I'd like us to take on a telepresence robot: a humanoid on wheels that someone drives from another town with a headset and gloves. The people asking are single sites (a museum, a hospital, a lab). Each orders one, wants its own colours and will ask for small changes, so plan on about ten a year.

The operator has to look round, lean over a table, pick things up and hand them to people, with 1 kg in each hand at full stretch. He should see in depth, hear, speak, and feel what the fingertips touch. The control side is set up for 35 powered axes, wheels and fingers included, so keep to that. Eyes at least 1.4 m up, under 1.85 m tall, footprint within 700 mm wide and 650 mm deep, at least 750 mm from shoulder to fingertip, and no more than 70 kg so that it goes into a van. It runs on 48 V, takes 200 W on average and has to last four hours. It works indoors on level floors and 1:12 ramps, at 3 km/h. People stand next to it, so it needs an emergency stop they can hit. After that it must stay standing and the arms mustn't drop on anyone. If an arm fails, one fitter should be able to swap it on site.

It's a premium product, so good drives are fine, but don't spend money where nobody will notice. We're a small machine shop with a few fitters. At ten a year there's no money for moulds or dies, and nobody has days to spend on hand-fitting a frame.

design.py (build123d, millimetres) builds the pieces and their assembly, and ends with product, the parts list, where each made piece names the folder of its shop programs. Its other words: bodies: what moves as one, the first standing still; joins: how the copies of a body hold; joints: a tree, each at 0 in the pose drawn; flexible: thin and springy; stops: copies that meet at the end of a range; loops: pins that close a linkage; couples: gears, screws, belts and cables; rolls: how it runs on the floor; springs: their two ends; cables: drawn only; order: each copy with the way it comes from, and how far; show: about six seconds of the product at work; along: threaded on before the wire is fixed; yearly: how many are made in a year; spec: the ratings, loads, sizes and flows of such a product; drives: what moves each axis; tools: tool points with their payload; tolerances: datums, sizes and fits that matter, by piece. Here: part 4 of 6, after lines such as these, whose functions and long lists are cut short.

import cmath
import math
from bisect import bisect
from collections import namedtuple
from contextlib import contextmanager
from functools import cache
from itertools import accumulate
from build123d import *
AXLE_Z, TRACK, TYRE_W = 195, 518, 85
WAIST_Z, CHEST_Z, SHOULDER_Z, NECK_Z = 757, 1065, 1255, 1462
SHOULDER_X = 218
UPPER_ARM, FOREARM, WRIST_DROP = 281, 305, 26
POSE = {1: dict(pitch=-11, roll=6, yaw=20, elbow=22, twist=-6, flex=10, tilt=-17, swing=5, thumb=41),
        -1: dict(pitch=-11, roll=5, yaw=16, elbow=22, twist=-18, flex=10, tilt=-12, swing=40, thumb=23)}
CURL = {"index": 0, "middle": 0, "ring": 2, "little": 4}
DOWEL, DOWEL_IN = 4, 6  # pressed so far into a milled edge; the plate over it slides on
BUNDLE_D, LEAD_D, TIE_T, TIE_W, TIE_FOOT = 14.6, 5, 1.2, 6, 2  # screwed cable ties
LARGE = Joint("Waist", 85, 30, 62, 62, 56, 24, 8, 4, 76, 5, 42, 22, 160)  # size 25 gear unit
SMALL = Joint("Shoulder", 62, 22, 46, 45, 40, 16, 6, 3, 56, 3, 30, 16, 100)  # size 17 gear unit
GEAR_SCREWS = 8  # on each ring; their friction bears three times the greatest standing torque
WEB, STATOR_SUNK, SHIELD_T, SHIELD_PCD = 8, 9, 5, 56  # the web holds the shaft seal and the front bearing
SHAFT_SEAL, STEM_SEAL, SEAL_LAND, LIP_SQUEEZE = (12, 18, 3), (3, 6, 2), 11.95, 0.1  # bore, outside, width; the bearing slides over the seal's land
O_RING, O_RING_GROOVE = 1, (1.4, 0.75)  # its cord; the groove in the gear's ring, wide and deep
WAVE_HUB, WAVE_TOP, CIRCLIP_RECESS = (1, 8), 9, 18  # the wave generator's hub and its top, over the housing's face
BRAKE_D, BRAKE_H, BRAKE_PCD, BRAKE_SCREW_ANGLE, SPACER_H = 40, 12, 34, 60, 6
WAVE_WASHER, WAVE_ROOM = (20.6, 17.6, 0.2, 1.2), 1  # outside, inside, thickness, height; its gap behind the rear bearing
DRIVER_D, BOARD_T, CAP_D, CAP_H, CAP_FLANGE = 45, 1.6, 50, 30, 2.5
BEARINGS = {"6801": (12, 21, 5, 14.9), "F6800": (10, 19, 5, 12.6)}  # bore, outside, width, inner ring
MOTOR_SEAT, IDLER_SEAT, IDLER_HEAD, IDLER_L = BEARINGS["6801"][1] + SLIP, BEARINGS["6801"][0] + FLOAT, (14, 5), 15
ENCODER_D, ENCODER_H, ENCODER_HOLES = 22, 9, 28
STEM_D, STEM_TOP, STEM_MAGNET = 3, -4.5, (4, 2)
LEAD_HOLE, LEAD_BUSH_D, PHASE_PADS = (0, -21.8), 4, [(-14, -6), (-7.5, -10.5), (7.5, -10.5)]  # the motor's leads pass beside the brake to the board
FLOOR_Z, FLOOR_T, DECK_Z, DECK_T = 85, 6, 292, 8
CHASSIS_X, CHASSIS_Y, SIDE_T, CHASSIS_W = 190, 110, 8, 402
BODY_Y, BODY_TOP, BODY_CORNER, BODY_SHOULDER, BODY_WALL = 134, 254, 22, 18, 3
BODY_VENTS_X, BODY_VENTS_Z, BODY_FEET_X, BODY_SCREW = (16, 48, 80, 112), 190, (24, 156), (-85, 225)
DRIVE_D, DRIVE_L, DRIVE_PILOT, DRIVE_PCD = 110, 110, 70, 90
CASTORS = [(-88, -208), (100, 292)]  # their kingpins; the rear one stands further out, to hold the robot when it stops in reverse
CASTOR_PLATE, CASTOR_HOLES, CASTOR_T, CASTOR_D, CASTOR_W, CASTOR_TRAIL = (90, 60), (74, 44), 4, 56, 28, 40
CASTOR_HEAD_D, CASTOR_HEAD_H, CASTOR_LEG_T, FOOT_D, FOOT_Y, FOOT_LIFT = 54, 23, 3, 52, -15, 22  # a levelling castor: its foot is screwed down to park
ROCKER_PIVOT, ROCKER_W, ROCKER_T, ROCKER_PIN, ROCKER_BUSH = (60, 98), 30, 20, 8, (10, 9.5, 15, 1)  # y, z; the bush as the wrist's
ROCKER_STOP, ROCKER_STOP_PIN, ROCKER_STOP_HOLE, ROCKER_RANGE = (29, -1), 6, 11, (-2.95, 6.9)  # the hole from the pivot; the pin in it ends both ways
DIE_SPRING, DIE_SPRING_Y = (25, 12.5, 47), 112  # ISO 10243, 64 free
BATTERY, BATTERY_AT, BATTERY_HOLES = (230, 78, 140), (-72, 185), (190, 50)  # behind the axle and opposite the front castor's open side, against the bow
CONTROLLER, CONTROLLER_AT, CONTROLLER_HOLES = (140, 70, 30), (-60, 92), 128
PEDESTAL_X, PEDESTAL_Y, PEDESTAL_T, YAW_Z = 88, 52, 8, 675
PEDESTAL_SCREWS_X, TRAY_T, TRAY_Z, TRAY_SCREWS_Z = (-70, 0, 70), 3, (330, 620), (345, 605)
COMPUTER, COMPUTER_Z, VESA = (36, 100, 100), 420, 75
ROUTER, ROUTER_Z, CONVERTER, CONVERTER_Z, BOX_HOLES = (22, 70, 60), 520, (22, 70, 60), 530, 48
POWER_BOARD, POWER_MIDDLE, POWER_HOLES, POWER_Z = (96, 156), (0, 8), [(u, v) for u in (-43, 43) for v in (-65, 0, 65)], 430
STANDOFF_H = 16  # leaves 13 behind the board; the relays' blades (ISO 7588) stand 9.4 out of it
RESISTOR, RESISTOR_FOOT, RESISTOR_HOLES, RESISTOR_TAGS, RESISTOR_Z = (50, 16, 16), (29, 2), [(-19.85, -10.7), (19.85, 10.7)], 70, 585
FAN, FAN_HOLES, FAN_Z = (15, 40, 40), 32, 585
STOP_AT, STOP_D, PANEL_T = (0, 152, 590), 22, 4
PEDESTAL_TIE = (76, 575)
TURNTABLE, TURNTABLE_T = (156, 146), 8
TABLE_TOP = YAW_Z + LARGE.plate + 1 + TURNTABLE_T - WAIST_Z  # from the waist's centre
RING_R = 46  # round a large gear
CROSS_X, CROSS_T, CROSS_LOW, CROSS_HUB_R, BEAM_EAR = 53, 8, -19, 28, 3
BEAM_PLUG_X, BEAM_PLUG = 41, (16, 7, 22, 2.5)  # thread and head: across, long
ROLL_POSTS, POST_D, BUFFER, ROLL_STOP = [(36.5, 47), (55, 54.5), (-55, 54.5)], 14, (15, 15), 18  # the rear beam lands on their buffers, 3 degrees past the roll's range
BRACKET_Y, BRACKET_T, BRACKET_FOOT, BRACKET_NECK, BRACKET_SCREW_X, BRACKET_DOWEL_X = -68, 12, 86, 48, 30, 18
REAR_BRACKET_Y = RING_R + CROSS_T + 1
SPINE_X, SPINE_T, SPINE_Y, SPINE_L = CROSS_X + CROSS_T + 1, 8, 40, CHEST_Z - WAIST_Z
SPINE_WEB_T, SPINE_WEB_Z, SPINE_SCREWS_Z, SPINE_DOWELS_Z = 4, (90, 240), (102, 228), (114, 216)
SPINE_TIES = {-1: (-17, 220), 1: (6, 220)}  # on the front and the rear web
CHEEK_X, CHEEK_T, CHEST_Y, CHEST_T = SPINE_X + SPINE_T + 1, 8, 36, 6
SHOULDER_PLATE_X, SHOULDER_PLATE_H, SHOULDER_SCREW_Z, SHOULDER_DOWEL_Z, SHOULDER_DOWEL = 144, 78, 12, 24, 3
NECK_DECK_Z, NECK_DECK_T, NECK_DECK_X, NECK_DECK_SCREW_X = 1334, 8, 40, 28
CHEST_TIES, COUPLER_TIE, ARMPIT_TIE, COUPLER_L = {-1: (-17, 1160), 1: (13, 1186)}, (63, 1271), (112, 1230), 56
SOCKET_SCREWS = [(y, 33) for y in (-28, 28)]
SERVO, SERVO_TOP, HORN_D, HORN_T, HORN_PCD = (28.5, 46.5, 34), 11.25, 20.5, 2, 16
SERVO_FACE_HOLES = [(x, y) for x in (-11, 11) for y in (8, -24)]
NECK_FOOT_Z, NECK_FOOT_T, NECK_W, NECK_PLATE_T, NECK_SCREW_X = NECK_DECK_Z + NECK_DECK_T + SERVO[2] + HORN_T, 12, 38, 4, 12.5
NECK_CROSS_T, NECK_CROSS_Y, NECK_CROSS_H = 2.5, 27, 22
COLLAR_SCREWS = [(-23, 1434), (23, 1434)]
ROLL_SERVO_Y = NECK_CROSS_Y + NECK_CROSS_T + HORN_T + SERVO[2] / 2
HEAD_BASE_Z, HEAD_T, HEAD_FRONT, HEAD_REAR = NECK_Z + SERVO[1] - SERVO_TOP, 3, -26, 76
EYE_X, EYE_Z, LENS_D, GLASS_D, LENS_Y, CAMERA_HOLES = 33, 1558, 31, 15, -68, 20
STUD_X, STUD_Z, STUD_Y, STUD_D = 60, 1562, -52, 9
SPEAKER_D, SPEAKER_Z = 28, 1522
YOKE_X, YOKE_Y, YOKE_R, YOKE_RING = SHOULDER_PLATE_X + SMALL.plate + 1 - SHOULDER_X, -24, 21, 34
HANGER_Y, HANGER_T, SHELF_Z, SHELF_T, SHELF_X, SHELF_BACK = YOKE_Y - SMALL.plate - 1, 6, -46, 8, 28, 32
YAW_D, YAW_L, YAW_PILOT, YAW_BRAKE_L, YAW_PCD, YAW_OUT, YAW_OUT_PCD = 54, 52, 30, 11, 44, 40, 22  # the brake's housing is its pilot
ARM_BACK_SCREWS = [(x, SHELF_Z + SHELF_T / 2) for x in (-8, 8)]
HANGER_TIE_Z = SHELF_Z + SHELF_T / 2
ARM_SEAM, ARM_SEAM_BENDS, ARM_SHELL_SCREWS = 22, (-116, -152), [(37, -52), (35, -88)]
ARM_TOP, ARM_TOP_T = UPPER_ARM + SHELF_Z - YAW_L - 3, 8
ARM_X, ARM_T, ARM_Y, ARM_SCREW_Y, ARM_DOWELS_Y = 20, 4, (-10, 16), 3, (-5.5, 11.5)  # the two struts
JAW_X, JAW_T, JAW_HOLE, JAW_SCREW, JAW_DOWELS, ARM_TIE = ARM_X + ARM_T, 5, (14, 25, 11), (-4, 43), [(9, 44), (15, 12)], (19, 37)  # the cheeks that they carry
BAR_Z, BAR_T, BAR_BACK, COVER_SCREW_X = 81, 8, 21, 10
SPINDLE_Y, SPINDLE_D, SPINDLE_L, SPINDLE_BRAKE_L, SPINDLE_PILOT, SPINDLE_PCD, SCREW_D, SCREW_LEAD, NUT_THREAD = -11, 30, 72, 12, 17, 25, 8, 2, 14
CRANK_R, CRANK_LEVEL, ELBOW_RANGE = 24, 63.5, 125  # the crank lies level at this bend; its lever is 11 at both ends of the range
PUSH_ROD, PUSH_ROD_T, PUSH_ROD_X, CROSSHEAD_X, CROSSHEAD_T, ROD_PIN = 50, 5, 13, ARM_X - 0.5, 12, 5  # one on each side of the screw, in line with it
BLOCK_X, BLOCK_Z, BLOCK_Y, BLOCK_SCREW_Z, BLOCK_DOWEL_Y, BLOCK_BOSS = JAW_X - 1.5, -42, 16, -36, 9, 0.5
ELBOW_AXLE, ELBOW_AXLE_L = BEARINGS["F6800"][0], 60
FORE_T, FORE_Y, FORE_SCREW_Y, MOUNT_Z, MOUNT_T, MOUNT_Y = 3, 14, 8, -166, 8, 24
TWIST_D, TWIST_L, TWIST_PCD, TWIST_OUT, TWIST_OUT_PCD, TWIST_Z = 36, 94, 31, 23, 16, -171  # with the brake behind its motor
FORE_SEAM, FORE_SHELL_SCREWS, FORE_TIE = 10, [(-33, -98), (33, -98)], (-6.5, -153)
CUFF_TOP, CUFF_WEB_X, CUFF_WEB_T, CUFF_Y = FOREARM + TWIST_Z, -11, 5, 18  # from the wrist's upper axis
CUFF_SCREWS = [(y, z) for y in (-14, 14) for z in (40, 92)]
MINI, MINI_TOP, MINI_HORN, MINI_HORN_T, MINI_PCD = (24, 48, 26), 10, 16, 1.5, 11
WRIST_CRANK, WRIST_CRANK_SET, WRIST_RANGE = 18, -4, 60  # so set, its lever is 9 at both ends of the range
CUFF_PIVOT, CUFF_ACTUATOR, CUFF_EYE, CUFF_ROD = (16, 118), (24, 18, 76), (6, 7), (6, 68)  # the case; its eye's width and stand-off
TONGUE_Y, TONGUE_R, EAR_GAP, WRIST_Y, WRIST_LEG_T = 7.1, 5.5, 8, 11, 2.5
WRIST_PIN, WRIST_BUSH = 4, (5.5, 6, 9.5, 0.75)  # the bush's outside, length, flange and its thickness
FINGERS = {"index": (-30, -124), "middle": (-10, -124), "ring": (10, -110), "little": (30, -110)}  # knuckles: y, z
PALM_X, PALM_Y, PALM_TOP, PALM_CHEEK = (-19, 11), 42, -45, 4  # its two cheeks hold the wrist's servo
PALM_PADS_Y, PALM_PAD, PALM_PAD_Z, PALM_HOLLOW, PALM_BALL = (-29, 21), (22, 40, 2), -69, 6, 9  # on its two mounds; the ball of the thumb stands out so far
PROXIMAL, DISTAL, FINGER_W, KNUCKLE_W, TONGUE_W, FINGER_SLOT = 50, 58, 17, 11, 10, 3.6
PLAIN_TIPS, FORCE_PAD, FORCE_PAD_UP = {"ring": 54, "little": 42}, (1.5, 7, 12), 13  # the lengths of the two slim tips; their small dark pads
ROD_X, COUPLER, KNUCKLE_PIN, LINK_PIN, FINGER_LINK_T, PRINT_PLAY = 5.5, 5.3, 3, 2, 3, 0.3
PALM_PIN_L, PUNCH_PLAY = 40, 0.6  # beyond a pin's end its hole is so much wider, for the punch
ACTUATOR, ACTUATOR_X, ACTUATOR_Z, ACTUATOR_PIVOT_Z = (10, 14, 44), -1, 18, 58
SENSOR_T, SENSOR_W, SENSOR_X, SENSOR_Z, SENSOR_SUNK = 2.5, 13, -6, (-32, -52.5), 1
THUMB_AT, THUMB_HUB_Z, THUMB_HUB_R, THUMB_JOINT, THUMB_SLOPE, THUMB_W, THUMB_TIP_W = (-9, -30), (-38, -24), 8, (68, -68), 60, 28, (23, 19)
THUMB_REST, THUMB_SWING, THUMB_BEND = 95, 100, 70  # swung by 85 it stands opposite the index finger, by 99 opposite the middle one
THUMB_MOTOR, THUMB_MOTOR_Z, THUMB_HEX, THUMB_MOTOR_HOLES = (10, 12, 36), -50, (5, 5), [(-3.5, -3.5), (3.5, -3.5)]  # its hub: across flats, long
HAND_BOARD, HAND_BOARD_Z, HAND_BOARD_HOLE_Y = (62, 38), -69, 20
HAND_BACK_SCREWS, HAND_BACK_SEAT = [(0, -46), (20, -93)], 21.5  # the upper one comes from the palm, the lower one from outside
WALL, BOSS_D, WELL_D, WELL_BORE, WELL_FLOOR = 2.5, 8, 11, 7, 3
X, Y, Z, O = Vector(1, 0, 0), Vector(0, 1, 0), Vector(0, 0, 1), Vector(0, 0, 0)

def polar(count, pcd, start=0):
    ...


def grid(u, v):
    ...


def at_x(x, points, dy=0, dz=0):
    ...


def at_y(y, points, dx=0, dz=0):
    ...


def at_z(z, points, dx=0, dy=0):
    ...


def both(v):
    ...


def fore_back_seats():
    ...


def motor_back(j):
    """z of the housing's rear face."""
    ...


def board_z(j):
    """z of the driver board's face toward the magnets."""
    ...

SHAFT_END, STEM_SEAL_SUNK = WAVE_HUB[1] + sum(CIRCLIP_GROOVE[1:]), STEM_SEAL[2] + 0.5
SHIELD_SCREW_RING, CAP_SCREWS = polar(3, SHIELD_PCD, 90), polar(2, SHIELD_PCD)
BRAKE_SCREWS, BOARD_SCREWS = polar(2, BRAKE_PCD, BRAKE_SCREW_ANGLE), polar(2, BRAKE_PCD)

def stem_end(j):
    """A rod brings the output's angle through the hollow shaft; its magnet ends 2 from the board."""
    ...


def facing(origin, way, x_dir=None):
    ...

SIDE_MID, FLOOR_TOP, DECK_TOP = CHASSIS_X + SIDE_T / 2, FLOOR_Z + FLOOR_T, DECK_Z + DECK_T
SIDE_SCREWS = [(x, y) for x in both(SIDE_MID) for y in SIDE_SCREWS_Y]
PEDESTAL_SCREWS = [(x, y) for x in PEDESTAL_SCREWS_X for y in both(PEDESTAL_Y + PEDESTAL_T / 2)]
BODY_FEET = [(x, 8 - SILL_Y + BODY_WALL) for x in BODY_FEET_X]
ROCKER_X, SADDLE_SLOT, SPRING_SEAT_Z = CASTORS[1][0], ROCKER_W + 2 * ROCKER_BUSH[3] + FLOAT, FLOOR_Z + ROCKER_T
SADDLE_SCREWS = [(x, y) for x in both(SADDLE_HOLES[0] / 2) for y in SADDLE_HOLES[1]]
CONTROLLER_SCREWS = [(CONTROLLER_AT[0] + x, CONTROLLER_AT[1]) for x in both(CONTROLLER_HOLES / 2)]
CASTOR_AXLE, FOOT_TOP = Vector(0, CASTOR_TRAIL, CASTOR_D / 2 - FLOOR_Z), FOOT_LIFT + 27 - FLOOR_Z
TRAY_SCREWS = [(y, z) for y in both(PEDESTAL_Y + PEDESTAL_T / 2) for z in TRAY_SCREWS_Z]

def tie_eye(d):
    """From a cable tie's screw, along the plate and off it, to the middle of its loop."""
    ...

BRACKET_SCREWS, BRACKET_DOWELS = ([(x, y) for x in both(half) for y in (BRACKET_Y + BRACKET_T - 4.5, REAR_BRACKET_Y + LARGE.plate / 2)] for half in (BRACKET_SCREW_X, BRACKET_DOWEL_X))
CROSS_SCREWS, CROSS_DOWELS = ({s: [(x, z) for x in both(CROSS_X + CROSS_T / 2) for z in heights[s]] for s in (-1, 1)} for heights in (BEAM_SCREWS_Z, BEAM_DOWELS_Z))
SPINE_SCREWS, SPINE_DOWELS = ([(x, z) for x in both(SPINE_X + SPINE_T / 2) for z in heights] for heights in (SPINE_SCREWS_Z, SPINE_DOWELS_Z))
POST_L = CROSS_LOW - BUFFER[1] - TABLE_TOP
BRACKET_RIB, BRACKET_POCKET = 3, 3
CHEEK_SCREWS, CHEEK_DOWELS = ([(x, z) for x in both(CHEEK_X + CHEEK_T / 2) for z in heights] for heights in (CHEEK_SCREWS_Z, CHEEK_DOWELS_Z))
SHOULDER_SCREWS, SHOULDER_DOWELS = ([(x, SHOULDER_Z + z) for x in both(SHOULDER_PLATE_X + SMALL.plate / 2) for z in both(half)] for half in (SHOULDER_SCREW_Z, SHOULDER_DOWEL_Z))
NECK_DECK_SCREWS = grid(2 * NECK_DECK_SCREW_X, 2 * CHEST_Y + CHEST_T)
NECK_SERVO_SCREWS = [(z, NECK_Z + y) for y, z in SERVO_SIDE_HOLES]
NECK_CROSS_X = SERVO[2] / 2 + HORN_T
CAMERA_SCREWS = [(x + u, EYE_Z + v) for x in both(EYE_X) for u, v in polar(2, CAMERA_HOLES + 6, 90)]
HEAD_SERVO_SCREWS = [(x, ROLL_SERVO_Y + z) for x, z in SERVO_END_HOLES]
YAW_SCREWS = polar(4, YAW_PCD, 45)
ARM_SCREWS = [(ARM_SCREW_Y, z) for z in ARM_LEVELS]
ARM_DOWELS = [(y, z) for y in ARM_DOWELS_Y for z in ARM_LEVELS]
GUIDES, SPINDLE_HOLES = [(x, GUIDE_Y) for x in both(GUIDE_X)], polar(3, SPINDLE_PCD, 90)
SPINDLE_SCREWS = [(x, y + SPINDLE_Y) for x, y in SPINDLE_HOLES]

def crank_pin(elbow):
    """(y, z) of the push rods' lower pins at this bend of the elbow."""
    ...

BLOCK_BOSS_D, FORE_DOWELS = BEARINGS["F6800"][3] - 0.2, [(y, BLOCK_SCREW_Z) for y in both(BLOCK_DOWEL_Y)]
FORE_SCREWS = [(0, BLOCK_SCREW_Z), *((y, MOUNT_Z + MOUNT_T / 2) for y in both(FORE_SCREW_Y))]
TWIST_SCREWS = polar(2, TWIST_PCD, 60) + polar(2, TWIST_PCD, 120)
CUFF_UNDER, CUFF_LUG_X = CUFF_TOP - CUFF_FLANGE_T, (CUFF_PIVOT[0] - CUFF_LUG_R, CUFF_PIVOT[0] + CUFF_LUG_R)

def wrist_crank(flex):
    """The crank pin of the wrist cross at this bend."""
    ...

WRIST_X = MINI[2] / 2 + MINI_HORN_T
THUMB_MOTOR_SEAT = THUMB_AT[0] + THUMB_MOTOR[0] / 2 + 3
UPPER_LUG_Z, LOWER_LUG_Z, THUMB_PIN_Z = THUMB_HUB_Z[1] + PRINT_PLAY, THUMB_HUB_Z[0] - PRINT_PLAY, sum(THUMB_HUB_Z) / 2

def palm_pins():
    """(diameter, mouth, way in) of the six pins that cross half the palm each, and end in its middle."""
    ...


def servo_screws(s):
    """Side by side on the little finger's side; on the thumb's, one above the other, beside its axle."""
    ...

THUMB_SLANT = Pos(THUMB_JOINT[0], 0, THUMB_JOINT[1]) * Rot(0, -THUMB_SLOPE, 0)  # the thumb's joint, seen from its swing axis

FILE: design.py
# ================================================================ the build, in order of assembly
# Every thread in metal, the ball nut's too, takes medium thread locker. Round seats that are glued take retaining compound, printed pieces epoxy.
PLACES, BODIES, STANDARD = {}, {}, {}
JOINS, JOINTS, LOOPS, COUPLES, STOPS, SPRINGS, DRIVES, TOOLS, CABLES = [], [], [], [], [], [], [], [], []
STEPS, MOTORS, EYES, DIGITS = [[]], {}, {}, {1: [], -1: []}
SIDES = {1: "left", -1: "right"}
SCREW_NAMES = {"ISO4762": "Cap screw", "ISO7380": "Button screw", "ISO10642": "Flat screw", "TAPPING": "Tapping screw"}
CAP, BUTTON, FLAT, TAPPING = SCREW_NAMES


class Link:
    """A frame on one body. What stands on the right (side -1) is laid out as on the left, and mirrored."""

    def __init__(self, body, at=Location(), side=1):
        self.body, self.at, self.side = body, at, side
        BODIES.setdefault(body, [])

    def point(self, p):
        x, y, z = (self.at * Pos(p)).position
        return [self.side * x, y, z]

    def way(self, w):
        """Not rounded: a linkage closes only if its pins are truly parallel."""
        return [b - a for a, b in zip(self.point(O), self.point(w))]

    def axis(self, w):
        return [self.side * v for v in self.way(w)]

    def place(self, at, even="x"):
        """Where a piece stands; on the right it takes the place of its mirror image, being symmetric in the direction even."""
        plane = Plane(self.at * (at.location if isinstance(at, Plane) else at))
        if self.side > 0:
            return plane.location
        origin, x_dir, z_dir = (Vector(-v.X, v.Y, v.Z) for v in (plane.origin, plane.x_dir, plane.z_dir))
        return Plane(origin, x_dir=-x_dir if even == "x" else x_dir, z_dir=-z_dir if even == "z" else z_dir).location

    def moved(self, at):
        return Link(self.body, self.at * (at.location if isinstance(at, Plane) else at), self.side)

    def seated(self, at, even="x"):
        """An unmirrored frame for a unit that is the same on both sides."""
        return Link(self.body, self.place(at, even))

    def copy(self, piece, at=Location(), even="x"):
        PLACES.setdefault(piece, []).append(self.place(at, even))
        BODIES[self.body].append(name := f"{piece}-{len(PLACES[piece])}")
        return name

    def step(self, copies, come=Z, travel=250):
        STEPS[-1].append({"put": list(copies), **({"from": self.way(come), "travel": travel} if STEPS[-1] else {})})
        return copies

    def put(self, piece, at=Location(), come=Z, travel=250, even="x", **joins):
        """One copy, one step; press=copy, glue=copy and the like join it."""
        name, = self.step([self.copy(piece, at, even)], come, travel)
        JOINS.extend([name, other, how] for how, other in joins.items())
        return name

    @contextmanager
    def group(self, name, come=Z, travel=250):
        """What is built on the bench first."""
        STEPS.append([])
        yield
        steps = STEPS.pop()
        STEPS[-1].append({"group": name, "steps": steps})
        STEPS[-1].append({"put": ["@" + name], **({"from": self.way(come), "travel": travel} if any("put" in s for s in STEPS[-1]) else {})})

    def screws(self, kind, d, length, heads, come, room=12):
        size = f"{d}x{length}" if kind == TAPPING else f"M{d}x{length}"
        STANDARD[piece := f"{SCREW_NAMES[kind]} {size}"] = f"{kind} {size}"
        return self.step([self.copy(piece, facing(p, come)) for p in heads], come, length + room)

    def pin(self, d, length, start, way, into):
        STANDARD[piece := f"Pin {d}x{length}"] = f"ISO2338 {d}x{length}"
        name = self.put(piece, facing(start, way), -way, length + 60)
        JOINS.extend([name, other, "press"] for other in into)
        return name

    def dowels(self, length, mouths, way, edges, d=DOWEL):
        """Driven through the plate into the edge behind it, before the screws go in; edges: the copy behind each mouth."""
        STANDARD[piece := f"Pin {d}x{length}"] = f"ISO2338 {d}x{length}"
        names = self.step([self.copy(piece, facing(p + way * (DOWEL_IN - length), way)) for p in mouths], -way, length + 20)
        JOINS.extend([name, edge, "press"] for name, edge in zip(names, edges))

    def hinge_pin(self, d, length, start, way, into):
        return self.put(f"Hinge pin {d}x{length}", facing(start, way), -way, length + 60, press=into)

    def inserts(self, shell, mouths, come):  # knurled, and melted in with a hot tip rather than pressed
        JOINS.extend([name, shell, "press"] for name in self.step([self.copy("Insert", facing(p, come)) for p in mouths], come, 20))

    def tie(self, name, piece, d, screw, off, toward, length=6):
        """A cable tie on a plate that looks along off; it is drawn tight once the harness lies in it."""
        tie = self.put(piece, Plane(screw, x_dir=toward, z_dir=toward.cross(off)), off, 30, even="z")
        self.screws(BUTTON, 3, length, [screw + off * TIE_FOOT], off)
        EYES[name] = screw + toward * tie_eye(d)[0] + off * tie_eye(d)[1]
        return tie

    def rings(self, size, at, turning, come):
        """A bearing's outer ring, and its inner ring, which belongs to the body turning."""
        return self.step([self.copy(f"Bearing {size} outer ring", at), Link(turning, self.at, self.side).copy(f"Bearing {size} inner ring", at)], come, 100)

    def bearing(self, size, at, seat, turning, come):
        """The outer ring is pressed into its seat on the bench; gives the inner ring."""
        outer, inner = self.rings(size, at, turning, come)
        JOINS.append([outer, seat, "press"])
        return inner

    def hinge(self, name, moves, at, axis, span=None, pose=0):
        """The next link, its origin on the axis; span counts from straight, pose is where it stands."""
        JOINTS.append({"name": name, "type": "hinge", "on": self.body, "moves": moves, "at": self.point(at), "axis": self.axis(axis), **({"range": [round(v - pose, 2) for v in span]} if span else {})})
        return Link(moves, self.at * Pos(at) * Rot(*(axis * pose)), self.side)

    def slide(self, name, at, axis, span):
        JOINTS.append({"name": name, "type": "slide", "on": self.body, "moves": name, "at": self.point(at), "axis": self.way(axis), "range": [round(v, 2) for v in span]})
        return Link(name, self.at * Pos(at), self.side)

    def loop(self, other, at, axis):
        LOOPS.append({"between": [self.body, other.body], "at": self.point(at), "axis": self.axis(axis)})


def drive(joint, by, rated, peak, speed, **more):
    DRIVES.append({"joint": joint, "by": list(by), "rated": rated, "peak": peak, "speed": speed, **more})


def strain_wave_joint(name, j, link, seat, out, out_seat, speed):
    """Motor, brake, encoders, driver and gear of one joint, screwed to the plate that lies on seat. out_seat: the same plane on the link that it turns."""
    case, back, size = link.seated(seat), motor_back(j), j.name
    rotor = case.hinge(f"{name} rotor", f"{name} rotor", O, Z)
    out = out.seated(out_seat)
    with case.group(f"{name} drive", -Z, 150):
        housing = case.put(f"{size} housing", Pos(0, 0, -j.ring))
        case.put("Shaft seal", Pos(0, 0, WAVE_HUB[0] - SHAFT_SEAL[2] - j.ring), -Z, 60, press=housing)
        stator = case.put(f"{size} stator", Pos(0, 0, -j.ring - STATOR_SUNK), -Z, glue=housing)
        with case.group(f"{name} shaft", -Z):
            shaft = rotor.put(f"{size} rotor shaft")
            rotor.put("Stem seal", Pos(0, 0, SHAFT_END - STEM_SEAL_SUNK - j.ring), travel=20, press=shaft)
            magnets = rotor.put(f"{size} rotor", Pos(0, 0, -j.ring - STATOR_SUNK - 2), -Z, glue=shaft)
            fast, front = case.rings("6801", Pos(0, 0, -j.ring - WEB), rotor.body, Z)
            _, rear = case.rings("6801", Pos(0, 0, back - 3), rotor.body, -Z)
        JOINS.append([fast, housing, "glue"])  # the front bearing locates the shaft; the rear one slides in the shield, on a wave washer
        with case.group(f"{name} shield", -Z):
            shield = case.put("End shield", Pos(0, 0, back))
            case.put("Wave washer", Pos(0, 0, back - 3 - WAVE_ROOM), travel=20)
            case.put("Lead bush", Pos(*LEAD_HOLE, back - SHIELD_T), travel=20, press=shield)  # soft, and spread by the leads that pass it
        case.screws(CAP, 3, 10, at_z(back - SHIELD_T, SHIELD_SCREW_RING), -Z)
        brake = Pos(0, 0, back - SHIELD_T)
        _, disc = case.step([case.copy("Brake body", brake), rotor.copy("Brake disc", brake)], -Z)
        case.screws(CAP, 2.5, 16, at_z(back - SHIELD_T - BRAKE_H, BRAKE_SCREWS), -Z)
        rotor.put("Encoder ring", brake * Pos(0, 0, -BRAKE_H - 0.5), -Z, glue=shaft)
        wave = rotor.put(f"{size} wave generator", glue=shaft)  # the flat drives it; the circlip takes the gear's thrust, 99 N at the waist's peak
        rotor.put("Circlip", Pos(0, 0, WAVE_HUB[1] - j.ring), travel=20, snap=shaft)
        case.put(f"{size} O-ring", Pos(0, 0, O_RING_GROOVE[1] / 2 - j.ring), travel=30)  # with the two lip seals it keeps the grease in the gear
        _, flexspline = case.step([case.copy(f"{size} gear ring"), out.copy(f"{size} gear output")])
        JOINS.extend([part, shaft, "glue" if part is disc else "press"] for part in (front, rear, disc))
        stem = out.put(f"{size} magnet stem", Pos(0, 0, stem_end(j)), -Z, glue=flexspline)
        out.put("Stem magnet", Pos(0, 0, stem_end(j) - STEM_MAGNET[1]), -Z, glue=stem)
        case.step([case.copy("Board spacer", Pos(p)) for p in at_z(board_z(j), BOARD_SCREWS)], -Z, 20)
        case.put("Driver board", Pos(0, 0, board_z(j)) * Rot(0, 180, 0), -Z)
        case.screws(CAP, 2.5, 25, at_z(board_z(j) - BOARD_T, BOARD_SCREWS), -Z)
        case.put("Joint cap", brake, -Z)
        case.screws(CAP, 3, 6, at_z(back - SHIELD_T - CAP_FLANGE, CAP_SCREWS), -Z)
    case.screws(FLAT, j.fix, j.plate + j.ring + 7, at_z(j.plate, polar(GEAR_SCREWS, j.fix_pcd)), Z)
    main = next(joint for joint in JOINTS if joint["name"] == name)
    sense = round(Vector(main["axis"]).dot(Vector(case.way(Z))))
    COUPLES.append({"follows": f"{name} rotor", "drive": name, "ratio": -j.ratio * sense, "between": [wave, flexspline], "unit": True})
    drive(name, (stator, magnets), *((47, 123) if j is LARGE else (16, 37)), speed, brake=True)
    MOTORS[name] = j, case


def output_screws(j, link, plane, thick, kind=CAP):
    link.screws(kind, j.bolt, thick + (8 if j is LARGE else 6), [plane.from_local_coords((*p, thick)) for p in polar(GEAR_SCREWS, j.bolt_pcd)], plane.z_dir)


def axis_encoder(link, face, turning, tip, pin):
    """A magnet on the axle's end, and the reading head over it."""
    turning.put("Encoder magnet", tip, tip.z_dir, 60, glue=pin)
    link.put("Axis encoder", face, face.z_dir, 60)
    link.screws(CAP, 2.5, 8, [face.from_local_coords((*p, 3)) for p in polar(2, ENCODER_HOLES)], face.z_dir)


def idler(link, seat, plate, ring):
    """The axle slides through the bearing that lies on seat into a wide hole of the tightened frame, and is bonded where the bearing puts it; gives its head's face."""
    under = seat.offset(BEARINGS["6801"][2])
    axle = link.put("Idler axle", under, seat.z_dir, 60)
    JOINS.extend([axle, other, "glue"] for other in (plate, ring))
    return under.offset(IDLER_HEAD[1]), axle


def linear_actuator(link, name, kind, pivot, driven, crank, span, pose, come):
    """The case swings about its pivot and the rod's eye on the driven link's pin, so that the rod takes no side load; crank gives that pin's place at an angle."""
    reach = lambda angle: (crank(angle) - pivot).length
    lean = math.degrees(math.atan2(pivot.X - crank(pose).X, pivot.Z - crank(pose).Z))
    case = link.hinge(f"{name} actuator", f"{name} actuator", pivot, Y, (-5, 5), lean)
    plunger = case.slide(f"{name} rod", -Z * reach(pose), -Z, [pick(map(reach, span)) - reach(pose) + over for pick, over in ((min, -0.1), (max, 0.1))])
    LOOPS.append({"between": [driven.body, plunger.body], "at": plunger.point(O), "axis": plunger.axis(Y)})
    return link.step([case.copy(f"{kind} actuator", even="y"), plunger.copy(f"{kind} rod", even="y")], come, 60)


def servo(case, horn, at, horn_at, come, kind="Neck servo"):
    return case.step([case.copy(kind, at), horn.copy(f"{kind} horn", horn_at)], come, 100)


# ---------------------------------------------------------------- the axes
base = Link("base")
turntable = base.hinge("waist yaw", "turntable", Z * WAIST_Z, Z, (-60, 60))
cross = turntable.hinge("waist roll", "waist cross", O, Y, (-15, 15))
spine = cross.hinge("waist pitch", "spine", O, X, (-10, 35))
chest = spine.hinge("chest pitch", "chest", Z * SPINE_L, X, (-10, 20)).moved(Pos(0, 0, -CHEST_Z))
neck = chest.hinge("neck yaw", "neck", Z * NECK_Z, Z, (-80, 80)).moved(Pos(0, 0, -NECK_Z))
neck_cross = neck.hinge("neck pitch", "neck cross", Z * NECK_Z, X, (-35, 35))
head = neck_cross.hinge("neck roll", "head", O, Y, (-25, 25)).moved(Pos(0, 0, -NECK_Z))
Arm = namedtuple("Arm", "name chest yoke hanger upper fore cuff wrist hand")


def arm_axes(side):
    name, pose, trunk = SIDES[side], POSE[side], Link("chest", side=side)
    yoke = trunk.hinge(f"{name} shoulder pitch", f"{name} shoulder", Vector(SHOULDER_X, 0, SHOULDER_Z), -X, (-45, 150), pose["pitch"])
    hanger = yoke.hinge(f"{name} shoulder roll", f"{name} upper arm", O, -Y, (0, 100), pose["roll"])
    upper = hanger.hinge(f"{name} arm yaw", f"{name} elbow frame", -Z * UPPER_ARM, -Z, (-80, 80), pose["yaw"])
    fore = upper.hinge(f"{name} elbow", f"{name} forearm", O, -X, (0, ELBOW_RANGE), pose["elbow"])
    cuff = fore.hinge(f"{name} forearm roll", f"{name} cuff", -Z * FOREARM, -Z, (-85, 85), pose["twist"])
    wrist = cuff.hinge(f"{name} wrist pitch", f"{name} wrist", O, -Y, both(WRIST_RANGE), pose["flex"])
    hand = wrist.hinge(f"{name} wrist yaw", f"{name} hand", -Z * WRIST_DROP, -X, (-25, 25), pose["tilt"])
    return Arm(name, trunk, yoke, hanger, upper, fore, cuff, wrist, hand)


ARMS = {side: arm_axes(side) for side in SIDES}
WHEELS = {side: Link("base", side=side).hinge(f"{name} wheel", f"{name} wheel", Vector(TRACK / 2, 0, AXLE_Z), X) for side, name in SIDES.items()}
ROLLING = []


# ---------------------------------------------------------------- base and pedestal
def fit_castor(name, seat, turn=0):
    swivel = seat.hinge(f"{name} castor swivel", f"{name} castor fork", O, Z, pose=turn)
    wheel = swivel.hinge(f"{name} castor wheel", f"{name} castor wheel", CASTOR_AXLE, X)
    *_, tread = seat.step([seat.copy("Castor plate"), swivel.copy("Castor fork"), swivel.copy("Castor foot", Pos(0, FOOT_Y)), wheel.copy("Castor wheel", facing(O, X))], -Z)
    seat.screws(CAP, 6, 10, at_z(-CASTOR_T, grid(*CASTOR_HOLES)), -Z)
    ROLLING.append([wheel.body, tread])


def build_rocker():
    """The robot stands on its two drive wheels and the rigid front castor, so these three always touch. The rear castor follows the floor, 32 up and 14 down,
    on a rocker whose spring keeps the front one down."""
    seat, pivot, seat_z = base.moved(Pos(ROCKER_X, 0)), Vector(0, *ROCKER_PIVOT), Vector(0, DIE_SPRING_Y, SPRING_SEAT_Z)
    rocker = seat.hinge("castor rocker", "castor rocker", pivot, X, ROCKER_RANGE).moved(Pos(-pivot))
    with seat.group("castor suspension"):  # closed in a vice, against the spring
        saddle = seat.put("Castor saddle")
        spring = seat.put("Die spring", Pos(seat_z), -Z)
        with rocker.group("castor rocker", -Z):
            arm = rocker.put("Castor rocker")
            for s in (-1, 1):
                rocker.put("Rocker bush", facing(pivot + X * s * ROCKER_W / 2, -X * s), X * s, 30, press=arm)
        seat.pin(ROCKER_PIN, 60, pivot - X * 30, X, [saddle])
        stop = seat.pin(ROCKER_STOP_PIN, 60, pivot + Y * ROCKER_STOP[0] - X * 30, X, [saddle])
    seat.screws(CAP, 5, 16, at_z(FLOOR_Z, SADDLE_SCREWS), -Z)
    SPRINGS.append({"copy": spring, "from": [seat.body, seat.point(seat_z + Z * DIE_SPRING[2])], "to": [rocker.body, rocker.point(seat_z)]})
    STOPS.extend({"joint": "castor rocker", "at": end, "between": [arm, stop]} for end in ROCKER_RANGE)
    return rocker


def build_chassis():
    base.put("Chassis floor")
    for side, name in SIDES.items():
        half, seat = Link("base", side=side), facing((CHASSIS_X, 0, AXLE_Z), X)
        with half.group(f"{name} chassis side"):
            half.put("Chassis side", even="y")
            unit = half.step([half.copy("Wheel drive", seat), WHEELS[side].copy("Wheel hub", facing((CHASSIS_X - TRACK / 2, 0, 0), X))], -X)
            half.screws(CAP, 8, 20, at_x(CHASSIS_X + SIDE_T, polar(4, DRIVE_PCD, 45), dz=AXLE_Z), X)
        drive(f"{name} wheel", unit, 12, 25, 300, brake=True)
    base.screws(CAP, 5, 16, at_z(FLOOR_Z, SIDE_SCREWS), -Z)
    base.put("Wheel controller", Pos(*CONTROLLER_AT, FLOOR_TOP))
    base.screws(CAP, 4, 8, at_z(FLOOR_TOP + 3, CONTROLLER_SCREWS), Z)
    fit_castor("front", base.moved(Pos(*CASTORS[0], FLOOR_Z)), -6)
    fit_castor("rear", build_rocker().moved(Pos(0, CASTORS[1][1], FLOOR_Z)))
    for turn in (0, 180):
        for side, name in SIDES.items():
            quarter = Link("base", Rot(0, 0, turn), side)
            quarter.put(f"{name.title()} chassis cover", come=-Y)
            quarter.screws(TAPPING, 2.9, 16, at_z(FLOOR_Z, BODY_FEET), -Z)
            quarter.screws(BUTTON, 4, 10, [(CHASSIS_X + SIDE_T + BODY_WALL, *BODY_SCREW)], X)
    base.put("Battery", Pos(*BATTERY_AT, FLOOR_TOP))
    base.screws(CAP, 5, 16, at_z(FLOOR_Z, grid(*BATTERY_HOLES), *BATTERY_AT), -Z)


def build_pedestal():
    with base.group("pedestal"):
        base.put("Deck")
        for s, plate in ((-1, "Pedestal front"), (1, "Pedestal rear")):
            with base.group(plate.lower()):
                base.put(plate)
                base.tie(plate, "Harness tie", BUNDLE_D, Vector(s * PEDESTAL_TIE[0], s * PEDESTAL_Y, PEDESTAL_TIE[1]), -Y * s, -X * s)
        base.screws(CAP, 5, 16, at_z(DECK_Z, PEDESTAL_SCREWS), -Z)
    base.screws(CAP, 5, 16, at_z(DECK_TOP, SIDE_SCREWS), Z)
    outside = PEDESTAL_X + TRAY_T
    with base.group("computer tray", X):
        base.put("Computer tray")
        base.put("Computer", facing((PEDESTAL_X, 0, COMPUTER_Z), -X), -X)
        base.screws(CAP, 4, 8, at_x(outside, grid(VESA, VESA), dz=COMPUTER_Z), X)
        base.put("Router", facing((outside, 0, ROUTER_Z), X), X)
        base.screws(CAP, 3, 8, at_x(PEDESTAL_X, polar(2, BOX_HOLES, 90), dz=ROUTER_Z), -X)
        base.put("Fan", facing((PEDESTAL_X, 0, FAN_Z), -X), -X)
        base.screws(CAP, 3, 18, at_x(PEDESTAL_X - FAN[0], polar(2, FAN_HOLES * math.sqrt(2), 45), dz=FAN_Z), -X)
    with base.group("power tray", -X):
        tray = base.put("Power tray")
        JOINS.extend([name, tray, "press"] for name in base.step([base.copy("Standoff", facing(p, X)) for p in at_x(-outside, POWER_HOLES, dz=POWER_Z)], -X))  # self-clinching
        base.put("Converter", facing((-outside, 0, CONVERTER_Z), -X), -X)
        base.screws(CAP, 3, 8, at_x(-PEDESTAL_X, polar(2, BOX_HOLES, 90), dz=CONVERTER_Z), X)
        base.put("Braking resistor", facing((-PEDESTAL_X, 0, RESISTOR_Z), X), X)
        base.screws(CAP, 3, 6, at_x(RESISTOR_FOOT[1] - PEDESTAL_X, RESISTOR_HOLES, dz=RESISTOR_Z), X)
        base.put("Power board", facing((STANDOFF_H - outside, 0, POWER_Z), X), X)
        base.screws(CAP, 3, 6, at_x(STANDOFF_H + BOARD_T - outside, POWER_HOLES, dz=POWER_Z), X)
    for s in SIDES:
        base.screws(CAP, 4, 10, at_x(s * outside, TRAY_SCREWS), X * s)
    with base.group("pedestal top"):
        base.put("Pedestal top")
        strain_wave_joint("waist yaw", LARGE, base, Pos(0, 0, YAW_Z), turntable, Pos(0, 0, YAW_Z - WAIST_Z), 90)
    base.screws(FLAT, 5, 16, at_z(YAW_Z + LARGE.plate, PEDESTAL_SCREWS), Z)

# ---------------------------------------------------------------- waist, spine and chest
def build_waist():
    roll_seat, pitch_seat, under = facing((0, REAR_BRACKET_Y + LARGE.plate, 0), -Y, Z), facing((-CROSS_X, 0, 0), -X), Plane.XY.offset(TABLE_TOP - TURNTABLE_T)
    roll_idler, pitch_idler = facing((0, BRACKET_Y + BRACKET_T, 0), -Y), facing((SPINE_X, 0, 0), X)
    with turntable.group("waist"):
        turntable.put("Turntable")
        with turntable.group("roll bracket"):
            rear = turntable.put("Roll bracket")
            strain_wave_joint("waist roll", LARGE, turntable, roll_seat, cross, roll_seat, 60)
            cross.put("Rear cross beam", come=-Y)
            output_screws(LARGE, cross, facing((0, RING_R + CROSS_T, 0), -Y, Z), CROSS_T, FLAT)
        with turntable.group("waist bracket"):
            front = turntable.put("Waist bracket")
            ring = turntable.bearing("6801", roll_idler, front, cross.body, Y)
        turntable.dowels(12, at_z(TABLE_TOP, BRACKET_DOWELS), Z, [front, rear] * 2)
        for k, foot in enumerate(at_z(TABLE_TOP, ROLL_POSTS), 1):
            with turntable.group(f"roll post {k}", X * math.copysign(1, foot.X), 80):
                turntable.put("Roll post", Pos(foot))
                turntable.put("Buffer", Pos(foot + Z * POST_L), travel=30)
        turntable.screws(FLAT, 5, 16, at_z(under.origin.Z, BRACKET_SCREWS + ROLL_POSTS), -Z)
    output_screws(LARGE, turntable, under, TURNTABLE_T)
    with cross.group("pitch side"):
        driven = cross.put("Cross drive side")
        strain_wave_joint("waist pitch", LARGE, cross, pitch_seat, spine, pitch_seat, 60)
    idle = cross.put("Cross idler side")
    beam = cross.put("Front cross beam")
    for s in (1, -1):
        cross.dowels(12, at_y(s * RING_R, CROSS_DOWELS[s]), -Y * s, [driven, driven, idle, idle])
        cross.screws(CAP if s > 0 else FLAT, 5, 16, at_y(s * (RING_R + CROSS_T), CROSS_SCREWS[s]), Y * s)
    cross.put("Beam plug", facing((BEAM_PLUG_X, -RING_R - CROSS_T, 0), -Y), -Y, 40)
    axis_encoder(turntable, facing((0, BRACKET_Y + BRACKET_POCKET, 0), -Y, Z), cross, *idler(cross, roll_idler, beam, ring))

    right = spine.put("Right spine plate", come=-X)
    output_screws(LARGE, spine, facing((-SPINE_X, 0, 0), -X), SPINE_T)
    with spine.group("left spine plate", X):
        left = spine.put("Left spine plate")
        ring = spine.bearing("6801", pitch_idler, left, cross.body, -X)
        strain_wave_joint("chest pitch", LARGE, spine, facing((SPINE_X, 0, SPINE_L), X), chest, facing((SPINE_X, 0, CHEST_Z), X), 60)
    for s, web in ((-1, "Front spine web"), (1, "Rear spine web")):
        with spine.group(web.lower(), Y * s):
            spine.put(web)
            spine.tie(web, "Harness tie", BUNDLE_D, *at_y(s * SPINE_Y, [SPINE_TIES[s]]), -Y * s, -X)
        spine.dowels(10, at_y(s * SPINE_Y, SPINE_DOWELS), -Y * s, [right, right, left, left])
        spine.screws(CAP, 4, 12, at_y(s * (SPINE_Y + SPINE_WEB_T), SPINE_SCREWS), Y * s)
    axis_encoder(spine, facing((SPINE_X + SPINE_T, 0, 0), X, Z), cross, *idler(cross, pitch_idler, idle, ring))

    left_cheek = chest.put("Left chest cheek", come=X)
    output_screws(LARGE, chest, facing((CHEEK_X, 0, CHEST_Z), X), CHEEK_T)
    with chest.group("right chest cheek", -X):
        right_cheek = chest.put("Right chest cheek")
        ring = chest.bearing("6801", facing((-CHEEK_X, 0, CHEST_Z), -X), right_cheek, spine.body, X)
    for s, name in ((-1, "Front chest plate"), (1, "Rear chest plate")):
        with chest.group(name.lower(), Y * s):
            chest.put(name)
            chest.tie(name, "Harness tie", BUNDLE_D, *at_y(s * CHEST_Y, [CHEST_TIES[s]]), -Y * s, -X)
            for arm in ARMS.values() if s < 0 else ():  # each hand's cable parts here, so that an arm comes off by itself
                clip = arm.chest.tie("coupler", "Coupler clip", BUNDLE_D, *at_y(-CHEST_Y, [COUPLER_TIE]), Y, -X)
                arm.chest.put("Arm coupler", Pos(EYES["coupler"]), travel=60, clamp=clip)
                arm.chest.tie("armpit", "Cable tie", LEAD_D, *at_y(-CHEST_Y, [ARMPIT_TIE]), Y, -Z)
        chest.dowels(12, at_y(s * CHEST_Y, CHEEK_DOWELS), -Y * s, [right_cheek, right_cheek, left_cheek, left_cheek])
        chest.screws(CAP, 4, 12, at_y(s * (CHEST_Y + CHEST_T), CHEEK_SCREWS), Y * s)
    axis_encoder(chest, facing((-CHEEK_X - CHEEK_T, 0, CHEST_Z), -X, Z), spine, *idler(spine, facing((-CHEEK_X, 0, SPINE_L), -X), right, ring))
    plates = {}
    for side, arm in ARMS.items():
        with arm.chest.group(f"{arm.name} shoulder plate", X):
            plates[side] = arm.chest.put("Shoulder plate", Pos(0, 0, SHOULDER_Z), even="y")
            strain_wave_joint(f"{arm.name} shoulder pitch", SMALL, arm.chest, facing((SHOULDER_PLATE_X, 0, SHOULDER_Z), X), arm.yoke, facing((SHOULDER_PLATE_X - SHOULDER_X, 0, 0), X), 150)
    for s in (-1, 1):
        chest.dowels(12, at_y(s * CHEST_Y, SHOULDER_DOWELS), -Y * s, [plates[-1], plates[-1], plates[1], plates[1]], SHOULDER_DOWEL)
        chest.screws(CAP, 3, 12, at_y(s * (CHEST_Y + CHEST_T), SHOULDER_SCREWS), Y * s)


# ---------------------------------------------------------------- hand
def finger_drive(link, name, finger, lever, bend, span):
    """The actuator above a knuckle at the link's origin; its rod is pinned to the finger's lever."""
    crank = lambda angle: Vector(ROD_X, 0, ROD_X).rotate(Axis.Y, angle)
    unit = linear_actuator(link, name, "Finger", Vector(ROD_X, 0, ACTUATOR_PIVOT_Z), finger, crank, (0, span), bend, Z)
    finger.hinge_pin(LINK_PIN, 10, crank(0) - Y * 5, Y, lever)
    return unit


def touch_sensor(link, tip):
    link.put("Touch sensor", come=-X, travel=30, even="y", glue=tip)


def finger_angles(bend):
    """Of the tip and the crossed link, at this bend of the knuckle."""
    anchor, eye = complex(-COUPLER, COUPLER), complex(COUPLER, COUPLER)
    link, joint = eye - 1j * PROXIMAL - anchor, cmath.rect(PROXIMAL, -math.radians(90 + bend))
    span = anchor - joint
    lever = cmath.rect(abs(eye), cmath.phase(span) - math.acos((abs(span) ** 2 + abs(eye) ** 2 - abs(link) ** 2) / (2 * abs(span) * abs(eye))))
    return math.degrees(cmath.phase(eye / lever)) - bend, math.degrees(cmath.phase(link / (joint + lever - anchor)))


def build_finger(hand, side, which):
    name, bend, palm = f"{side} {which}", CURL[which], hand.moved(Pos(0, *FINGERS[which]))
    anchor, eye, (tip_bend, link_bend) = Vector(-COUPLER, 0, COUPLER), Vector(COUPLER, 0, COUPLER), finger_angles(bend)
    finger = palm.hinge(name, name, O, Y, (0, 90), bend)
    tip = finger.hinge(f"{name} tip", f"{name} tip", -Z * PROXIMAL, Y, (0, 90), tip_bend)
    link = palm.hinge(f"{name} link", f"{name} link", anchor, Y, (0, 90), link_bend)
    tip.loop(link, eye, Y)
    DIGITS[hand.side].append((palm, finger, tip))
    with palm.group(name, X, 60):
        first = finger.put("Finger base", even="y")
        with finger.group(f"{name} tip", -Z, 90):
            if which in PLAIN_TIPS:
                second = tip.put(f"{which.title()} finger tip", even="y")
                tip.put("Force pad", Pos(SENSOR_X, 0, FORCE_PAD_UP - PLAIN_TIPS[which]), -X, 30, "y", glue=second)
            else:
                second = tip.put("Finger tip", even="y")
                touch_sensor(tip, second)
            link.put("Finger link", Plane(O, x_dir=Y, z_dir=eye - Z * PROXIMAL - anchor), Z, 40)
            tip.hinge_pin(LINK_PIN, 10, eye - Y * 5, Y, second)
        finger.hinge_pin(KNUCKLE_PIN, 16, (0, -8, -PROXIMAL), Y, first)
        drive(name, finger_drive(palm, name, finger, first, bend, 90), 0.3, 0.55, 200)


def build_thumb(hand, name):
    pose, rest = POSE[hand.side], hand.moved(Pos(*THUMB_AT))
    thumb = rest.moved(Rot(0, 0, -THUMB_REST)).hinge(f"{name} thumb swing", f"{name} thumb", O, -Z, (0, THUMB_SWING), pose["swing"])
    slant = thumb.moved(THUMB_SLANT)
    tip = slant.hinge(f"{name} thumb bend", f"{name} thumb tip", O, Y, (0, THUMB_BEND), pose["thumb"])
    motor = rest.step([rest.copy("Thumb motor", Pos(0, 0, THUMB_MOTOR_Z), "y"), thumb.copy("Thumb shaft", Pos(0, 0, THUMB_MOTOR_Z), "y")], -X, 40)
    hand.screws(CAP, 2, 6, at_x(THUMB_MOTOR_SEAT, THUMB_MOTOR_HOLES, THUMB_AT[1], THUMB_MOTOR_Z), X)
    with hand.group(f"{name} thumb", -X, 100):
        first = thumb.put("Thumb base", even="y")
        with slant.group(f"{name} thumb tip", -X, 60):
            second = tip.put("Thumb tip", even="y")
            touch_sensor(tip, second)
            drive(f"{name} thumb bend", finger_drive(slant, f"{name} thumb", tip, second, pose["thumb"], THUMB_BEND), 0.3, 0.55, 150)
        slant.hinge_pin(KNUCKLE_PIN, 28, -Y * 14, Y, first)
        slant.hinge_pin(LINK_PIN, 28, (ROD_X, -14, ACTUATOR_PIVOT_Z), Y, first)
    thumb.put("Thumb axle", travel=40, even="y")
    thumb.hinge_pin(KNUCKLE_PIN, 2 * THUMB_HUB_R, (0, -THUMB_HUB_R, THUMB_PIN_Z), Y, first)
    drive(f"{name} thumb swing", motor, 0.2, 0.6, 150)
    return slant, tip


def build_hand(arm):
    hand, name = arm.hand, arm.name
    palm = hand.put(f"{name.title()} palm")
    for finger in FINGERS:
        build_finger(hand, name, finger)
    for d, mouth, way in palm_pins():
        hand.hinge_pin(d, PALM_PIN_L, mouth + way * (abs(mouth.Y) - PALM_PIN_L), way, palm)
    thumb = build_thumb(hand, name)
    hand.put("Hand board", facing((PALM_X[1], 0, HAND_BOARD_Z), X), X)
    hand.screws(TAPPING, 2.2, 6.5, [(PALM_X[1] + BOARD_T, y, HAND_BOARD_Z) for y in both(HAND_BOARD_HOLE_Y)], X)
    drive(f"{name} wrist yaw", servo(hand, arm.wrist, facing(O, X), facing(-Z * WRIST_DROP, X), Z, "Wrist servo"), 1.6, 3.8, 250)
    for s in (-1, 1):
        hand.screws(CAP, 2.5, 6, servo_screws(s), Y * s)
    TOOLS.append({"on": palm, "at": hand.point((-35, 0, -110)), "payload_kg": 1})
    return palm, thumb


# ---------------------------------------------------------------- arm
def crosshead_z(elbow):
    y, z = crank_pin(elbow)
    return z + math.sqrt(PUSH_ROD ** 2 - (y - SPINDLE_Y) ** 2)


def build_elbow_drive(arm):
    """A ball screw lifts the crosshead between its guides; two push rods pull the forearm's crank up."""
    upper, name, bend = arm.upper, arm.name, POSE[arm.upper.side]["elbow"]
    z, crank = crosshead_z(bend), Vector(0, *crank_pin(bend))
    slide = upper.slide(f"{name} crosshead", Z * z, Z, [crosshead_z(0) - z - 0.1, crosshead_z(ELBOW_RANGE) - z + 0.1])
    screw = upper.hinge(f"{name} elbow screw", f"{name} elbow screw", Vector(0, SPINDLE_Y, BAR_Z + BAR_T), Z)
    bar = upper.put("Guide bar")
    motor, spindle, nut = upper.step([upper.copy("Elbow motor", Pos(0, SPINDLE_Y, BAR_Z + BAR_T)), screw.copy("Ball screw"), slide.copy("Ball nut", Pos(0, SPINDLE_Y, CROSSHEAD_T / 2))])
    upper.screws(FLAT, 3, 12, at_z(BAR_Z, SPINDLE_SCREWS), -Z)
    with upper.group(f"{name} crosshead", -Z, 120):
        head = slide.put("Crosshead")
        for s, which in ((-1, "inner"), (1, "outer")):
            pusher = slide.hinge(f"{name} {which} push rod", f"{name} {which} push rod", Vector(s * PUSH_ROD_X, SPINDLE_Y, 0), X, (-20, 20))
            LOOPS.append({"between": [arm.fore.body, pusher.body], "at": upper.point(crank + X * s * PUSH_ROD_X), "axis": upper.axis(X)})
            pusher.put("Push rod", Plane(O, x_dir=X, z_dir=crank - Vector(0, SPINDLE_Y, z)), Y)
            slide.pin(ROD_PIN, 12, (s * CROSSHEAD_X, SPINDLE_Y, 0), -X * s, [head])
        JOINS.extend([guide, head, "press"] for guide in slide.step([slide.copy("Guide rod", Pos(p)) for p in at_z(-CROSSHEAD_T / 2, GUIDES)]))
    JOINS.extend([bush, bar, "glue"] for bush in upper.step([upper.copy("Linear bush", Pos(p)) for p in at_z(BAR_Z, GUIDES)]))  # they set with the rods in them
    COUPLES.append({"follows": f"{name} elbow screw", "drive": f"{name} crosshead", "ratio": -360 / SCREW_LEAD * upper.side, "between": [spindle, nut], "unit": True})
    drive(f"{name} elbow", (motor, spindle), 8, 15, 180, brake=True)  # 750 N and 1400 N on the shortest lever
    return bar


def build_wrist(arm):
    """A self-locking linear actuator in the cuff rocks the wrist cross by its crank."""
    cuff, name, pivot = arm.cuff, arm.name, at_y(0, [CUFF_PIVOT])[0]
    frame = cuff.put("Cuff frame", come=-Z, even="y")
    cuff.screws(CAP, 3, 10, at_z(CUFF_UNDER, polar(4, TWIST_OUT_PCD, 45)), -Z)
    unit = linear_actuator(cuff, f"{name} wrist", "Cuff", pivot, arm.wrist, wrist_crank, both(WRIST_RANGE), POSE[cuff.side]["flex"], X)
    cuff.pin(WRIST_PIN, 14, pivot - Y * 7, Y, [frame])
    for s in (-1, 1):
        cuff.put("Wrist bush", facing(Y * s * TONGUE_Y, -Y * s), Y * s, 30, press=frame)
    fork = arm.wrist.put("Wrist cross", come=-Z, travel=60, even="y")
    for axis in (O, wrist_crank(0)):
        arm.wrist.pin(WRIST_PIN, 2 * WRIST_Y, axis - Y * WRIST_Y, Y, [fork])
    drive(f"{name} wrist pitch", unit, 2, 2.9, 90)  # 220 N and 320 N on the shortest lever


def build_arm(arm):
    name, yoke, hanger, upper, fore, wrist = arm.name, arm.yoke, arm.hanger, arm.upper, arm.fore, arm.wrist
    arm.chest.put(f"{name.title()} shoulder socket", Pos(0, 0, SHOULDER_Z), X)
    arm.chest.screws(TAPPING, 2.9, 13, at_x(SHOULDER_PLATE_X, SOCKET_SCREWS, dz=SHOULDER_Z), -X)
    yoke.put("Shoulder yoke", come=X, even="z")
    output_screws(SMALL, yoke, facing((YOKE_X, 0, 0), X), SMALL.plate)
    seat = facing((0, YOKE_Y, 0), -Y)
    strain_wave_joint(f"{name} shoulder roll", SMALL, yoke, seat, hanger, seat, 150)
    with hanger.group(f"{name} arm", -Y):
        hanger.put("Arm hanger")
        unit = hanger.step([hanger.copy("Arm yaw actuator", Pos(0, 0, SHELF_Z)), upper.copy("Arm yaw output", Pos(0, 0, UPPER_ARM + SHELF_Z))], -Z)
        drive(f"{name} arm yaw", unit, 7.8, 12, 180, brake=True)
        hanger.screws(CAP, 3, 14, at_z(SHELF_Z + SHELF_T, YAW_SCREWS), Z)
        hanger.tie("Arm hanger", "Cable tie", LEAD_D, Vector(-SHELF_X, 0, HANGER_TIE_Z), -X, -Z)
        top = upper.put("Arm top", come=-Z)
        upper.screws(CAP, 3, 14, at_z(ARM_TOP - ARM_TOP_T, polar(4, YAW_OUT_PCD, 45)), -Z)
        with upper.group(f"{name} elbow drive", -Z):
            bar = build_elbow_drive(arm)
        with fore.group(f"{name} forearm", -Z):
            fore.put("Twist mount")
            unit = fore.step([fore.copy("Forearm roll actuator", Pos(0, 0, MOUNT_Z + MOUNT_T)), arm.cuff.copy("Forearm roll output", Pos(0, 0, FOREARM + MOUNT_Z + MOUNT_T))])
            drive(f"{name} forearm roll", unit, 2, 4, 250, brake=True)
            fore.screws(FLAT, 3, 14, at_z(MOUNT_Z, TWIST_SCREWS), -Z)
            fore.put("Forearm plate", Pos(BLOCK_X + FORE_T / 2, 0, 0), X)
            with fore.group(f"{name} elbow block", -X):
                part = fore.put("Elbow block")
                axle = fore.put("Elbow axle", facing(X * ELBOW_AXLE_L / 2, -X), X, 80, glue=part)
            fore.put("Forearm plate", Pos(-BLOCK_X - FORE_T / 2, 0, 0), -X)
            for s in (-1, 1):
                fore.dowels(10, at_x(s * BLOCK_X, FORE_DOWELS), -X * s, [part, part])
                fore.screws(BUTTON, 4, 10, at_x(s * (BLOCK_X + FORE_T), FORE_SCREWS), X * s)
            fore.tie("Forearm plate", "Cable tie", LEAD_D, Vector(-BLOCK_X - FORE_T, *FORE_TIE), -X, -Y, 5)
            build_wrist(arm)
        for s in (-1, 1):  # the bearings slide onto the axle; their flanges lie inside the plates, which close the joint
            fore.pin(ROD_PIN, 16, (s * BLOCK_X, *crank_pin(0)), -X * s, [part])
            with upper.group(f"{name} arm plate {s + 2}", X * s):
                cheek = upper.put("Elbow cheek", Pos(s * (JAW_X + JAW_T / 2), 0, 0))
                upper.bearing("F6800", facing(X * s * (BLOCK_X + BLOCK_BOSS), X * s), cheek, fore.body, -X * s)
                for mouth in at_x(s * (JAW_X + JAW_T - 0.5), JAW_DOWELS):
                    upper.pin(DOWEL, 8, mouth, -X * s, [cheek])
                upper.put("Arm plate", Pos(s * (ARM_X + ARM_T / 2), 0, 0), -X * s)
                upper.screws(BUTTON, 5, 8, at_x(s * (JAW_X + JAW_T), [JAW_SCREW]), X * s)
            upper.dowels(10, at_x(s * ARM_X, ARM_DOWELS), -X * s, [top, bar] * 2)
            upper.screws(BUTTON, 4, 10, at_x(s * (ARM_X + ARM_T), ARM_SCREWS), X * s)
        upper.tie("Elbow cheek", "Cable tie", LEAD_D, Vector(-JAW_X - JAW_T, *ARM_TIE), -X, -Y)
        axis_encoder(upper, facing(X * (JAW_X + JAW_T), X, Z), fore, facing(X * ELBOW_AXLE_L / 2, X), axle)
        with wrist.group(f"{name} hand", -Z):
            palm, thumb = build_hand(arm)
        for s, count in ((1, 4), (-1, 2)):
            wrist.screws(CAP, 2, 6, at_x(s * (WRIST_X + WRIST_LEG_T), polar(count, MINI_PCD), dz=-WRIST_DROP), X * s)
        arm.hand.put(f"{name.title()} hand back", come=X)
        for x, spot, come in zip((0, HAND_BACK_SEAT), HAND_BACK_SCREWS, (-X, X)):
            arm.hand.screws(TAPPING, 2.2, 16, at_x(x, [spot]), come)
        for y in PALM_PADS_Y:
            arm.hand.put("Palm pad", Pos(PALM_X[0] - PALM_PAD[2] / 2, y, PALM_PAD_Z), -X, 3, glue=palm)
    output_screws(SMALL, hanger, facing((0, HANGER_Y, 0), -Y), HANGER_T)
    return thumb


def dress_arm(arm):
    side, hanger, upper, fore, cuff = arm.name.title(), arm.hanger, arm.upper, arm.fore, arm.cuff
    cuff.put("Cuff", come=X, travel=80, even="y")
    cuff.put("Cuff panel", come=-X, travel=50, even="y")
    cuff.screws(TAPPING, 2.9, 16, at_x(CUFF_WEB_X - CUFF_WEB_T - WELL_FLOOR, CUFF_SCREWS), -X, 50)
    upper.put("Elbow cover", come=Y, travel=80)
    upper.screws(CAP, 3, 8, [(x, BAR_BACK + WELL_FLOOR, BAR_Z + BAR_T / 2) for x in both(COVER_SCREW_X)], Y)
    fore.put("Forearm back", come=Y, travel=80)
    fore.screws(CAP, 3, 8, [p + Y * WELL_FLOOR for p in fore_back_seats()], Y)
    fore.put("Forearm shell", come=-Y, travel=80)
    fore.screws(TAPPING, 2.9, 9.5, at_y(FORE_SEAM + WELL_FLOOR, FORE_SHELL_SCREWS), Y)
    hanger.put(f"{side} upper arm back", come=Y, travel=80)
    hanger.screws(CAP, 3, 8, at_y(SHELF_BACK + WELL_FLOOR, ARM_BACK_SCREWS), Y)
    hanger.put(f"{side} upper arm shell", come=-Y, travel=120)
    hanger.screws(TAPPING, 2.9, 9.5, at_y(ARM_SEAM + WELL_FLOOR, ARM_SHELL_SCREWS), Y)


# ---------------------------------------------------------------- neck and head
def build_head():
    yaw_at, pitch_at = facing((0, 0, NECK_FOOT_Z - HORN_T - SERVO[2] / 2), Z, -X), facing(Z * NECK_Z, X)
    with chest.group("neck"):
        chest.put("Neck deck")
        drive("neck yaw", servo(chest, neck, yaw_at, yaw_at, Z), 1, 3, 250)
        chest.screws(CAP, 2.5, 12, at_z(NECK_DECK_Z, [(x, -y) for x, y in SERVO_FACE_HOLES]), -Z)
        neck.put("Neck foot")
        neck.screws(CAP, 2, 16, at_z(NECK_FOOT_Z + NECK_FOOT_T, polar(4, HORN_PCD)), Z)
        neck.put("Neck plate", come=-Y)
        front = -SERVO[0] / 2 - NECK_PLATE_T
        neck.screws(CAP, 3, 10, [(x, front, NECK_FOOT_Z + NECK_FOOT_T / 2) for x in both(NECK_SCREW_X)], -Y)
        drive("neck pitch", servo(neck, neck_cross, pitch_at, facing(O, X), Y), 1, 3, 200)
        neck.screws(BUTTON, 2.5, 8, at_y(front, NECK_SERVO_SCREWS), -Y)
    chest.screws(CAP, 3, 14, at_z(NECK_DECK_Z + NECK_DECK_T, NECK_DECK_SCREWS), Z)
    with head.group("head"):
        head.put("Head frame")
        drive("neck roll", servo(head, neck_cross, facing((0, ROLL_SERVO_Y, NECK_Z), -Y, -X), facing(Y * ROLL_SERVO_Y, -Y), -Z), 1, 3, 200)
        head.screws(CAP, 2.5, 8, at_z(HEAD_BASE_Z + HEAD_T, HEAD_SERVO_SCREWS), Z)
        neck_cross.put("Neck cross", come=-Z)
        neck_cross.screws(CAP, 2, 6, at_y(NECK_CROSS_Y, polar(4, HORN_PCD)), -Y)
        head.put("Speaker", facing((0, HEAD_FRONT, SPEAKER_Z), -Y), -Y, glue="Head frame-1")
        for side, name in SIDES.items():
            half = Link("head", side=side)
            seat = facing((EYE_X, HEAD_FRONT + HEAD_T, EYE_Z), -Y)
            half.put("Camera", seat, Y, 30)
            bezel = half.put(f"{name.title()} eye bezel", come=-Y)
            half.screws(TAPPING, 2.2, 13, at_y(HEAD_FRONT + HEAD_T + 2, CAMERA_SCREWS[2:]), Y)
            half.step([half.copy("Lens", seat), half.copy("Lens glass", seat)], -Y)
            half.put("Eye stud", facing((STUD_X, STUD_Y + 4, STUD_Z), -Y), -Y, glue=bezel)
    for s, count in ((1, 4), (-1, 2)):
        neck_cross.screws(CAP, 2, 6, at_x(s * (NECK_CROSS_X + NECK_CROSS_T), polar(count, HORN_PCD)), X * s)
    neck.put("Neck collar", come=-Y)
    neck.screws(TAPPING, 2.9, 13, at_y(front + NECK_PLATE_T, COLLAR_SCREWS), Y)


# ---------------------------------------------------------------- shells and wheels
def front_shell(link, piece, y, plate, screws, stop=None):
    """Its inserts go in on the bench; its screws come from behind, through the frame."""
    with link.group(piece.lower(), -Y):
        link.inserts(link.put(piece), at_y(y, screws), Y)
        if stop:
            link.put("Stop button", facing(stop, -Y), -Y)
            link.put("Button nut", facing(Vector(stop) + Y * PANEL_T, Y), Y)
    link.screws(CAP, 3, 2 * ((plate + 6) // 2), at_y(y + plate, screws), Y)


def back_shell(link, piece, y, screws, length=8):
    link.put(piece, come=Y)
    link.screws(CAP, 3, length, at_y(y + WELL_FLOOR, screws), Y)
